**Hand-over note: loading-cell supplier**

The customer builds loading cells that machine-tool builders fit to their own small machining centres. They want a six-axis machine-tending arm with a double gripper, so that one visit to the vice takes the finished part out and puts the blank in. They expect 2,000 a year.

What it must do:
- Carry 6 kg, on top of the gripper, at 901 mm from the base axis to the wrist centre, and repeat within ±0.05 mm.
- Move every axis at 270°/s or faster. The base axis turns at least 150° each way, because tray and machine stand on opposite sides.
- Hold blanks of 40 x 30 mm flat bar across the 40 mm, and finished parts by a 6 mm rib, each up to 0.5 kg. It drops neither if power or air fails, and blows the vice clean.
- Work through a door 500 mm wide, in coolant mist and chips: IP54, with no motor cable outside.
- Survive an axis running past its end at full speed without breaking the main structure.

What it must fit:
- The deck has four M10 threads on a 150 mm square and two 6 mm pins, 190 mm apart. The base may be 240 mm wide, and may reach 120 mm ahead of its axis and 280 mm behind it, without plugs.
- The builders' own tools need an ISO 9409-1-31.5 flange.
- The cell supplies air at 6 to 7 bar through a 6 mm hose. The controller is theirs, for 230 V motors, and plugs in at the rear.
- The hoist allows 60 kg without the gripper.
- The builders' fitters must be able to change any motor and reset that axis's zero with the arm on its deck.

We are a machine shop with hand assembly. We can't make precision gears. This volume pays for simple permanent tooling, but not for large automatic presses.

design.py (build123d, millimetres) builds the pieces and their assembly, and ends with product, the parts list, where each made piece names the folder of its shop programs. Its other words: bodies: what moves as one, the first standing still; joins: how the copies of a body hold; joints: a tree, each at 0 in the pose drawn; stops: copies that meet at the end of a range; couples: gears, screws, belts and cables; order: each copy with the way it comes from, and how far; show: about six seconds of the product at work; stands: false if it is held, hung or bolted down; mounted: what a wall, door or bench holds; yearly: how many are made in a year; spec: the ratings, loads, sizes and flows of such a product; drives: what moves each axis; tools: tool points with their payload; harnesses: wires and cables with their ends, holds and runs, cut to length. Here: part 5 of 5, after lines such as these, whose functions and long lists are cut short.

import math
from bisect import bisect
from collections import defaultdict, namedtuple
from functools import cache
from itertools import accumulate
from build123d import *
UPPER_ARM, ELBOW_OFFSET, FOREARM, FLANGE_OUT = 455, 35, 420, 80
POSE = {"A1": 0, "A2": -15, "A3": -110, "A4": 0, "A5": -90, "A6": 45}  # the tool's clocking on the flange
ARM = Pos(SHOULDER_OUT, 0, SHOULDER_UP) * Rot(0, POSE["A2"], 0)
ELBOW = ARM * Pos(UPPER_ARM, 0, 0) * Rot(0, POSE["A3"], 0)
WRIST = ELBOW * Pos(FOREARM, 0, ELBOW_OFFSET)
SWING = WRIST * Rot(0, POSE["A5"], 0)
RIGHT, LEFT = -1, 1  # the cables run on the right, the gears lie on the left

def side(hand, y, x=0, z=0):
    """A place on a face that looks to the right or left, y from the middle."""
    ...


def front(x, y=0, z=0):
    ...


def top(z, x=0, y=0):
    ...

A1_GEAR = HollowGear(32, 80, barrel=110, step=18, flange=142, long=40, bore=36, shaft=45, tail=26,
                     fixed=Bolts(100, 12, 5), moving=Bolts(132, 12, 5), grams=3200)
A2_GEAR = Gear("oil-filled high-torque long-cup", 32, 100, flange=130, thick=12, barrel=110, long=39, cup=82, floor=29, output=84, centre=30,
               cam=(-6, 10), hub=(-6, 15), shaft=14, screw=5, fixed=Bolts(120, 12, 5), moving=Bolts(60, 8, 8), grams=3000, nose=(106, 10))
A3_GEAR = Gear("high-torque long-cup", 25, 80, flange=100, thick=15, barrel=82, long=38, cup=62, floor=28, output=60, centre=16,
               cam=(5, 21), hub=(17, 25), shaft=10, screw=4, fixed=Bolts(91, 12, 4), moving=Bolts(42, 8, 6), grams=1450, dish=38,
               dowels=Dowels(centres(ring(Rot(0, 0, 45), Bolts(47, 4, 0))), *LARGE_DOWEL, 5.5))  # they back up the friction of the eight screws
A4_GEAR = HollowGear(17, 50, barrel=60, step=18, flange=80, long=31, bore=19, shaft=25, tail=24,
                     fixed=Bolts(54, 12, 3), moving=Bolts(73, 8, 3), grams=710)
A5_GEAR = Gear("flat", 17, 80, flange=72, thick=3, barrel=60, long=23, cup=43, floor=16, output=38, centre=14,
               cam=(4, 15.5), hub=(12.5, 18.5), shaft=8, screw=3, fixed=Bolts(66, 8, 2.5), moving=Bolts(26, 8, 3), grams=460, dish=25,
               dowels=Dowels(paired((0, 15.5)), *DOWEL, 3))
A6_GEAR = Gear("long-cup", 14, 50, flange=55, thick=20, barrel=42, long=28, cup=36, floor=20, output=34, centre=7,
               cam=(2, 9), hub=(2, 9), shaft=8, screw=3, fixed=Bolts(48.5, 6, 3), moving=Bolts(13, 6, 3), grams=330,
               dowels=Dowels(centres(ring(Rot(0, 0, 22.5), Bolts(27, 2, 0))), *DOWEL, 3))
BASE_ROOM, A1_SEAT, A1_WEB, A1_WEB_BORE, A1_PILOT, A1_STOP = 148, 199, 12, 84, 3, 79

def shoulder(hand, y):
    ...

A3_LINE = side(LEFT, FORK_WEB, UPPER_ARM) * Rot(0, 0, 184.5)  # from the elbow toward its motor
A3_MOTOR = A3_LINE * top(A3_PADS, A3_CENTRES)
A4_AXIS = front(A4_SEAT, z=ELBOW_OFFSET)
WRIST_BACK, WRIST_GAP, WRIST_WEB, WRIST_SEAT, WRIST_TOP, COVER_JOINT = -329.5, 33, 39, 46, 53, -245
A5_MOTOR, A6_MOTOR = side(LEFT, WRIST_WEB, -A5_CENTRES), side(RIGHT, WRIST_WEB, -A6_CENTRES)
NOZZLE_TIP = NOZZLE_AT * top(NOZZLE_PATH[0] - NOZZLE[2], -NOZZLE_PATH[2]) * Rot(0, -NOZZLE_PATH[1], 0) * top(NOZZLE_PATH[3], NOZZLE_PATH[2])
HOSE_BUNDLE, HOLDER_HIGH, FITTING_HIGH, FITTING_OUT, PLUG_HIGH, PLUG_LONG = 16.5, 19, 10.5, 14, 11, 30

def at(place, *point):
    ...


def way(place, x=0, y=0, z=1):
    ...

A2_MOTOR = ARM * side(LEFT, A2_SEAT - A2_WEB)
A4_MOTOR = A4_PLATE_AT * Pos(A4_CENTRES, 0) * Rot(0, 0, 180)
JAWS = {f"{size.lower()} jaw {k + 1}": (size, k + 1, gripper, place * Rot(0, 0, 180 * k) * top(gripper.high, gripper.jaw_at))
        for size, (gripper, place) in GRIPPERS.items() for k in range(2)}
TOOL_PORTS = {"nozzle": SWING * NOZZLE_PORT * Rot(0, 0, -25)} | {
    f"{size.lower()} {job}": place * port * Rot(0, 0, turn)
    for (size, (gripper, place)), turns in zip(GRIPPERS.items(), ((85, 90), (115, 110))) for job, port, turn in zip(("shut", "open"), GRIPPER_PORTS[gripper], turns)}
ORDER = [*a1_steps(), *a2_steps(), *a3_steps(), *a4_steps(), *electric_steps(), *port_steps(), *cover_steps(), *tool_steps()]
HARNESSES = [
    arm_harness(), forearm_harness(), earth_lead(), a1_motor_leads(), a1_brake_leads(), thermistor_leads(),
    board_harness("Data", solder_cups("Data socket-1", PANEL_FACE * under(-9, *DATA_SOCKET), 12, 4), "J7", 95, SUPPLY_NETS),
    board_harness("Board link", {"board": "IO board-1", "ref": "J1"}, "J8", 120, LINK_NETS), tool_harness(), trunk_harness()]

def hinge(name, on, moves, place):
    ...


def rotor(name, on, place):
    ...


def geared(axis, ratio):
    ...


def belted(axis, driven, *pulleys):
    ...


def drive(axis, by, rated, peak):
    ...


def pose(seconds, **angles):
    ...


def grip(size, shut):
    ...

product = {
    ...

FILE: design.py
    "joints": [
        hinge("A1", "base", "column", top(A1_SEAT + 25)), rotor("A1 input", "base", top(A1_SEAT)),
        hinge("A2", "column", "arm", shoulder(LEFT, 50)), rotor("A2 input", "arm", A2_MOTOR),
        hinge("A3", "arm", "elbow", ELBOW * side(LEFT, 42)), rotor("A3 input", "arm", ARM * A3_LINE), rotor("A3 motor", "arm", ARM * A3_MOTOR),
        hinge("A4", "elbow", "wrist", ELBOW * A4_AXIS * top(22)), rotor("A4 input", "elbow", ELBOW * A4_AXIS), rotor("A4 motor", "elbow", A4_MOTOR),
        hinge("A5", "wrist", "swing", WRIST * side(LEFT, 0)), rotor("A5 input", "wrist", WRIST * side(LEFT, WRIST_WEB)),
        rotor("A5 motor", "wrist", WRIST * A5_MOTOR),
        hinge("A6", "swing", "flange", SWING * front(62)), rotor("A6 input", "swing", SWING * front(34)),
        rotor("cross shaft", "swing", SWING * side(RIGHT, 34)), rotor("A6 motor", "wrist", WRIST * A6_MOTOR),
        *({"name": body, "type": "slide", "on": "flange", "moves": body, "at": at(jaw), "axis": way(jaw, 1, 0, 0), "range": [-gripper.stroke, 0]}
          for body, (_, _, gripper, jaw) in JAWS.items())],
    "stops": [{"joint": body, "at": end, "between": [f"{size} jaw-{k}", f"{size} gripper-1"]}
              for body, (size, k, gripper, _) in JAWS.items() for end in (-gripper.stroke, 0)],
    "couples": [
        geared("A1", -A1_GEAR.ratio), geared("A2", A2_GEAR.ratio), geared("A3", -A3_GEAR.ratio),
        geared("A4", -A4_GEAR.ratio), geared("A5", -A5_GEAR.ratio), geared("A6", -A6_GEAR.ratio),
        {"follows": "cross shaft", "drive": "A6 input", "ratio": -1, "between": ["Mitre gear-2", "Mitre gear-1"]},
        belted("A3", "A3 input", "Elbow pulley-2", "Elbow pulley-1"), belted("A4", "A4 input", "Wrist pulley-5", "Hollow pulley-1"),
        belted("A5", "A5 input", "Wrist pulley-2", "Wrist pulley-1"), belted("A6", "cross shaft", "Wrist pulley-4", "Wrist pulley-3")],
    "drives": [  # within each gear's rating (A2 178 and 433 Nm, A3 82 and 178 Nm), and what its motor gives through it at 75 %
        drive("A1", ["A1 stator-1", "A1 rotor-1"], 118, 304), drive("A2", ["Large servo case-1", "Large servo rotor-1"], 178, 353),
        drive("A3", ["Medium servo case-1", "Medium servo rotor-1"], 75, 157), drive("A4", ["Small servo case-3", "Small servo rotor-3"], 21, 44),
        drive("A5", ["Small servo case-1", "Small servo rotor-1"], 16, 37), drive("A6", ["Small servo case-2", "Small servo rotor-2"], 5.4, 18) | {"with": "A5"},
        *({"joint": body, "by": [f"{size} gripper-1", f"{size} jaw-{k}"], "rated": gripper.newtons / 2, "peak": gripper.newtons / 2, "speed": 100}
          for body, (size, k, gripper, _) in JAWS.items())],
    "tools": [{"on": "Tool flange-1", "at": at(SWING, FLANGE_OUT + 80, 0, 60), "payload_kg": 6}],
    "harnesses": HARNESSES,
    "order": ORDER,
    "show": [
        pose(1.5, A1=-35, A2=-62, A3=122, A4=0, A5=66, A6=-90), pose(0.5, A2=-48, A3=118, A5=56), grip("Large", True),
        pose(1.2, A1=90, A2=-85, A3=85, A4=45, A5=50, A6=90), pose(0.5, A2=-60, A3=62, A4=0, A5=52), grip("Small", True),
        pose(0.7, A5=34, A6=-90), grip("Large", False), pose(1.5, **POSE), grip("Small", False)],
    "stands": False,
    "mounted": ["Base-1"],
    "spec": {"grams": 52000 + 2700,  # the arm, and an estimate for the tool
             "ip": 54, "mates": [["Tool flange-1", "PCD 31.5"]],
             "flows": [{"of": "air", "bar": 6, "in": at(TOOL_PORTS["nozzle"], FITTING_OUT - 2, 0, FITTING_HIGH), "out": at(SWING * NOZZLE_TIP, 0, 0, -2), "bore": 2}]},
}
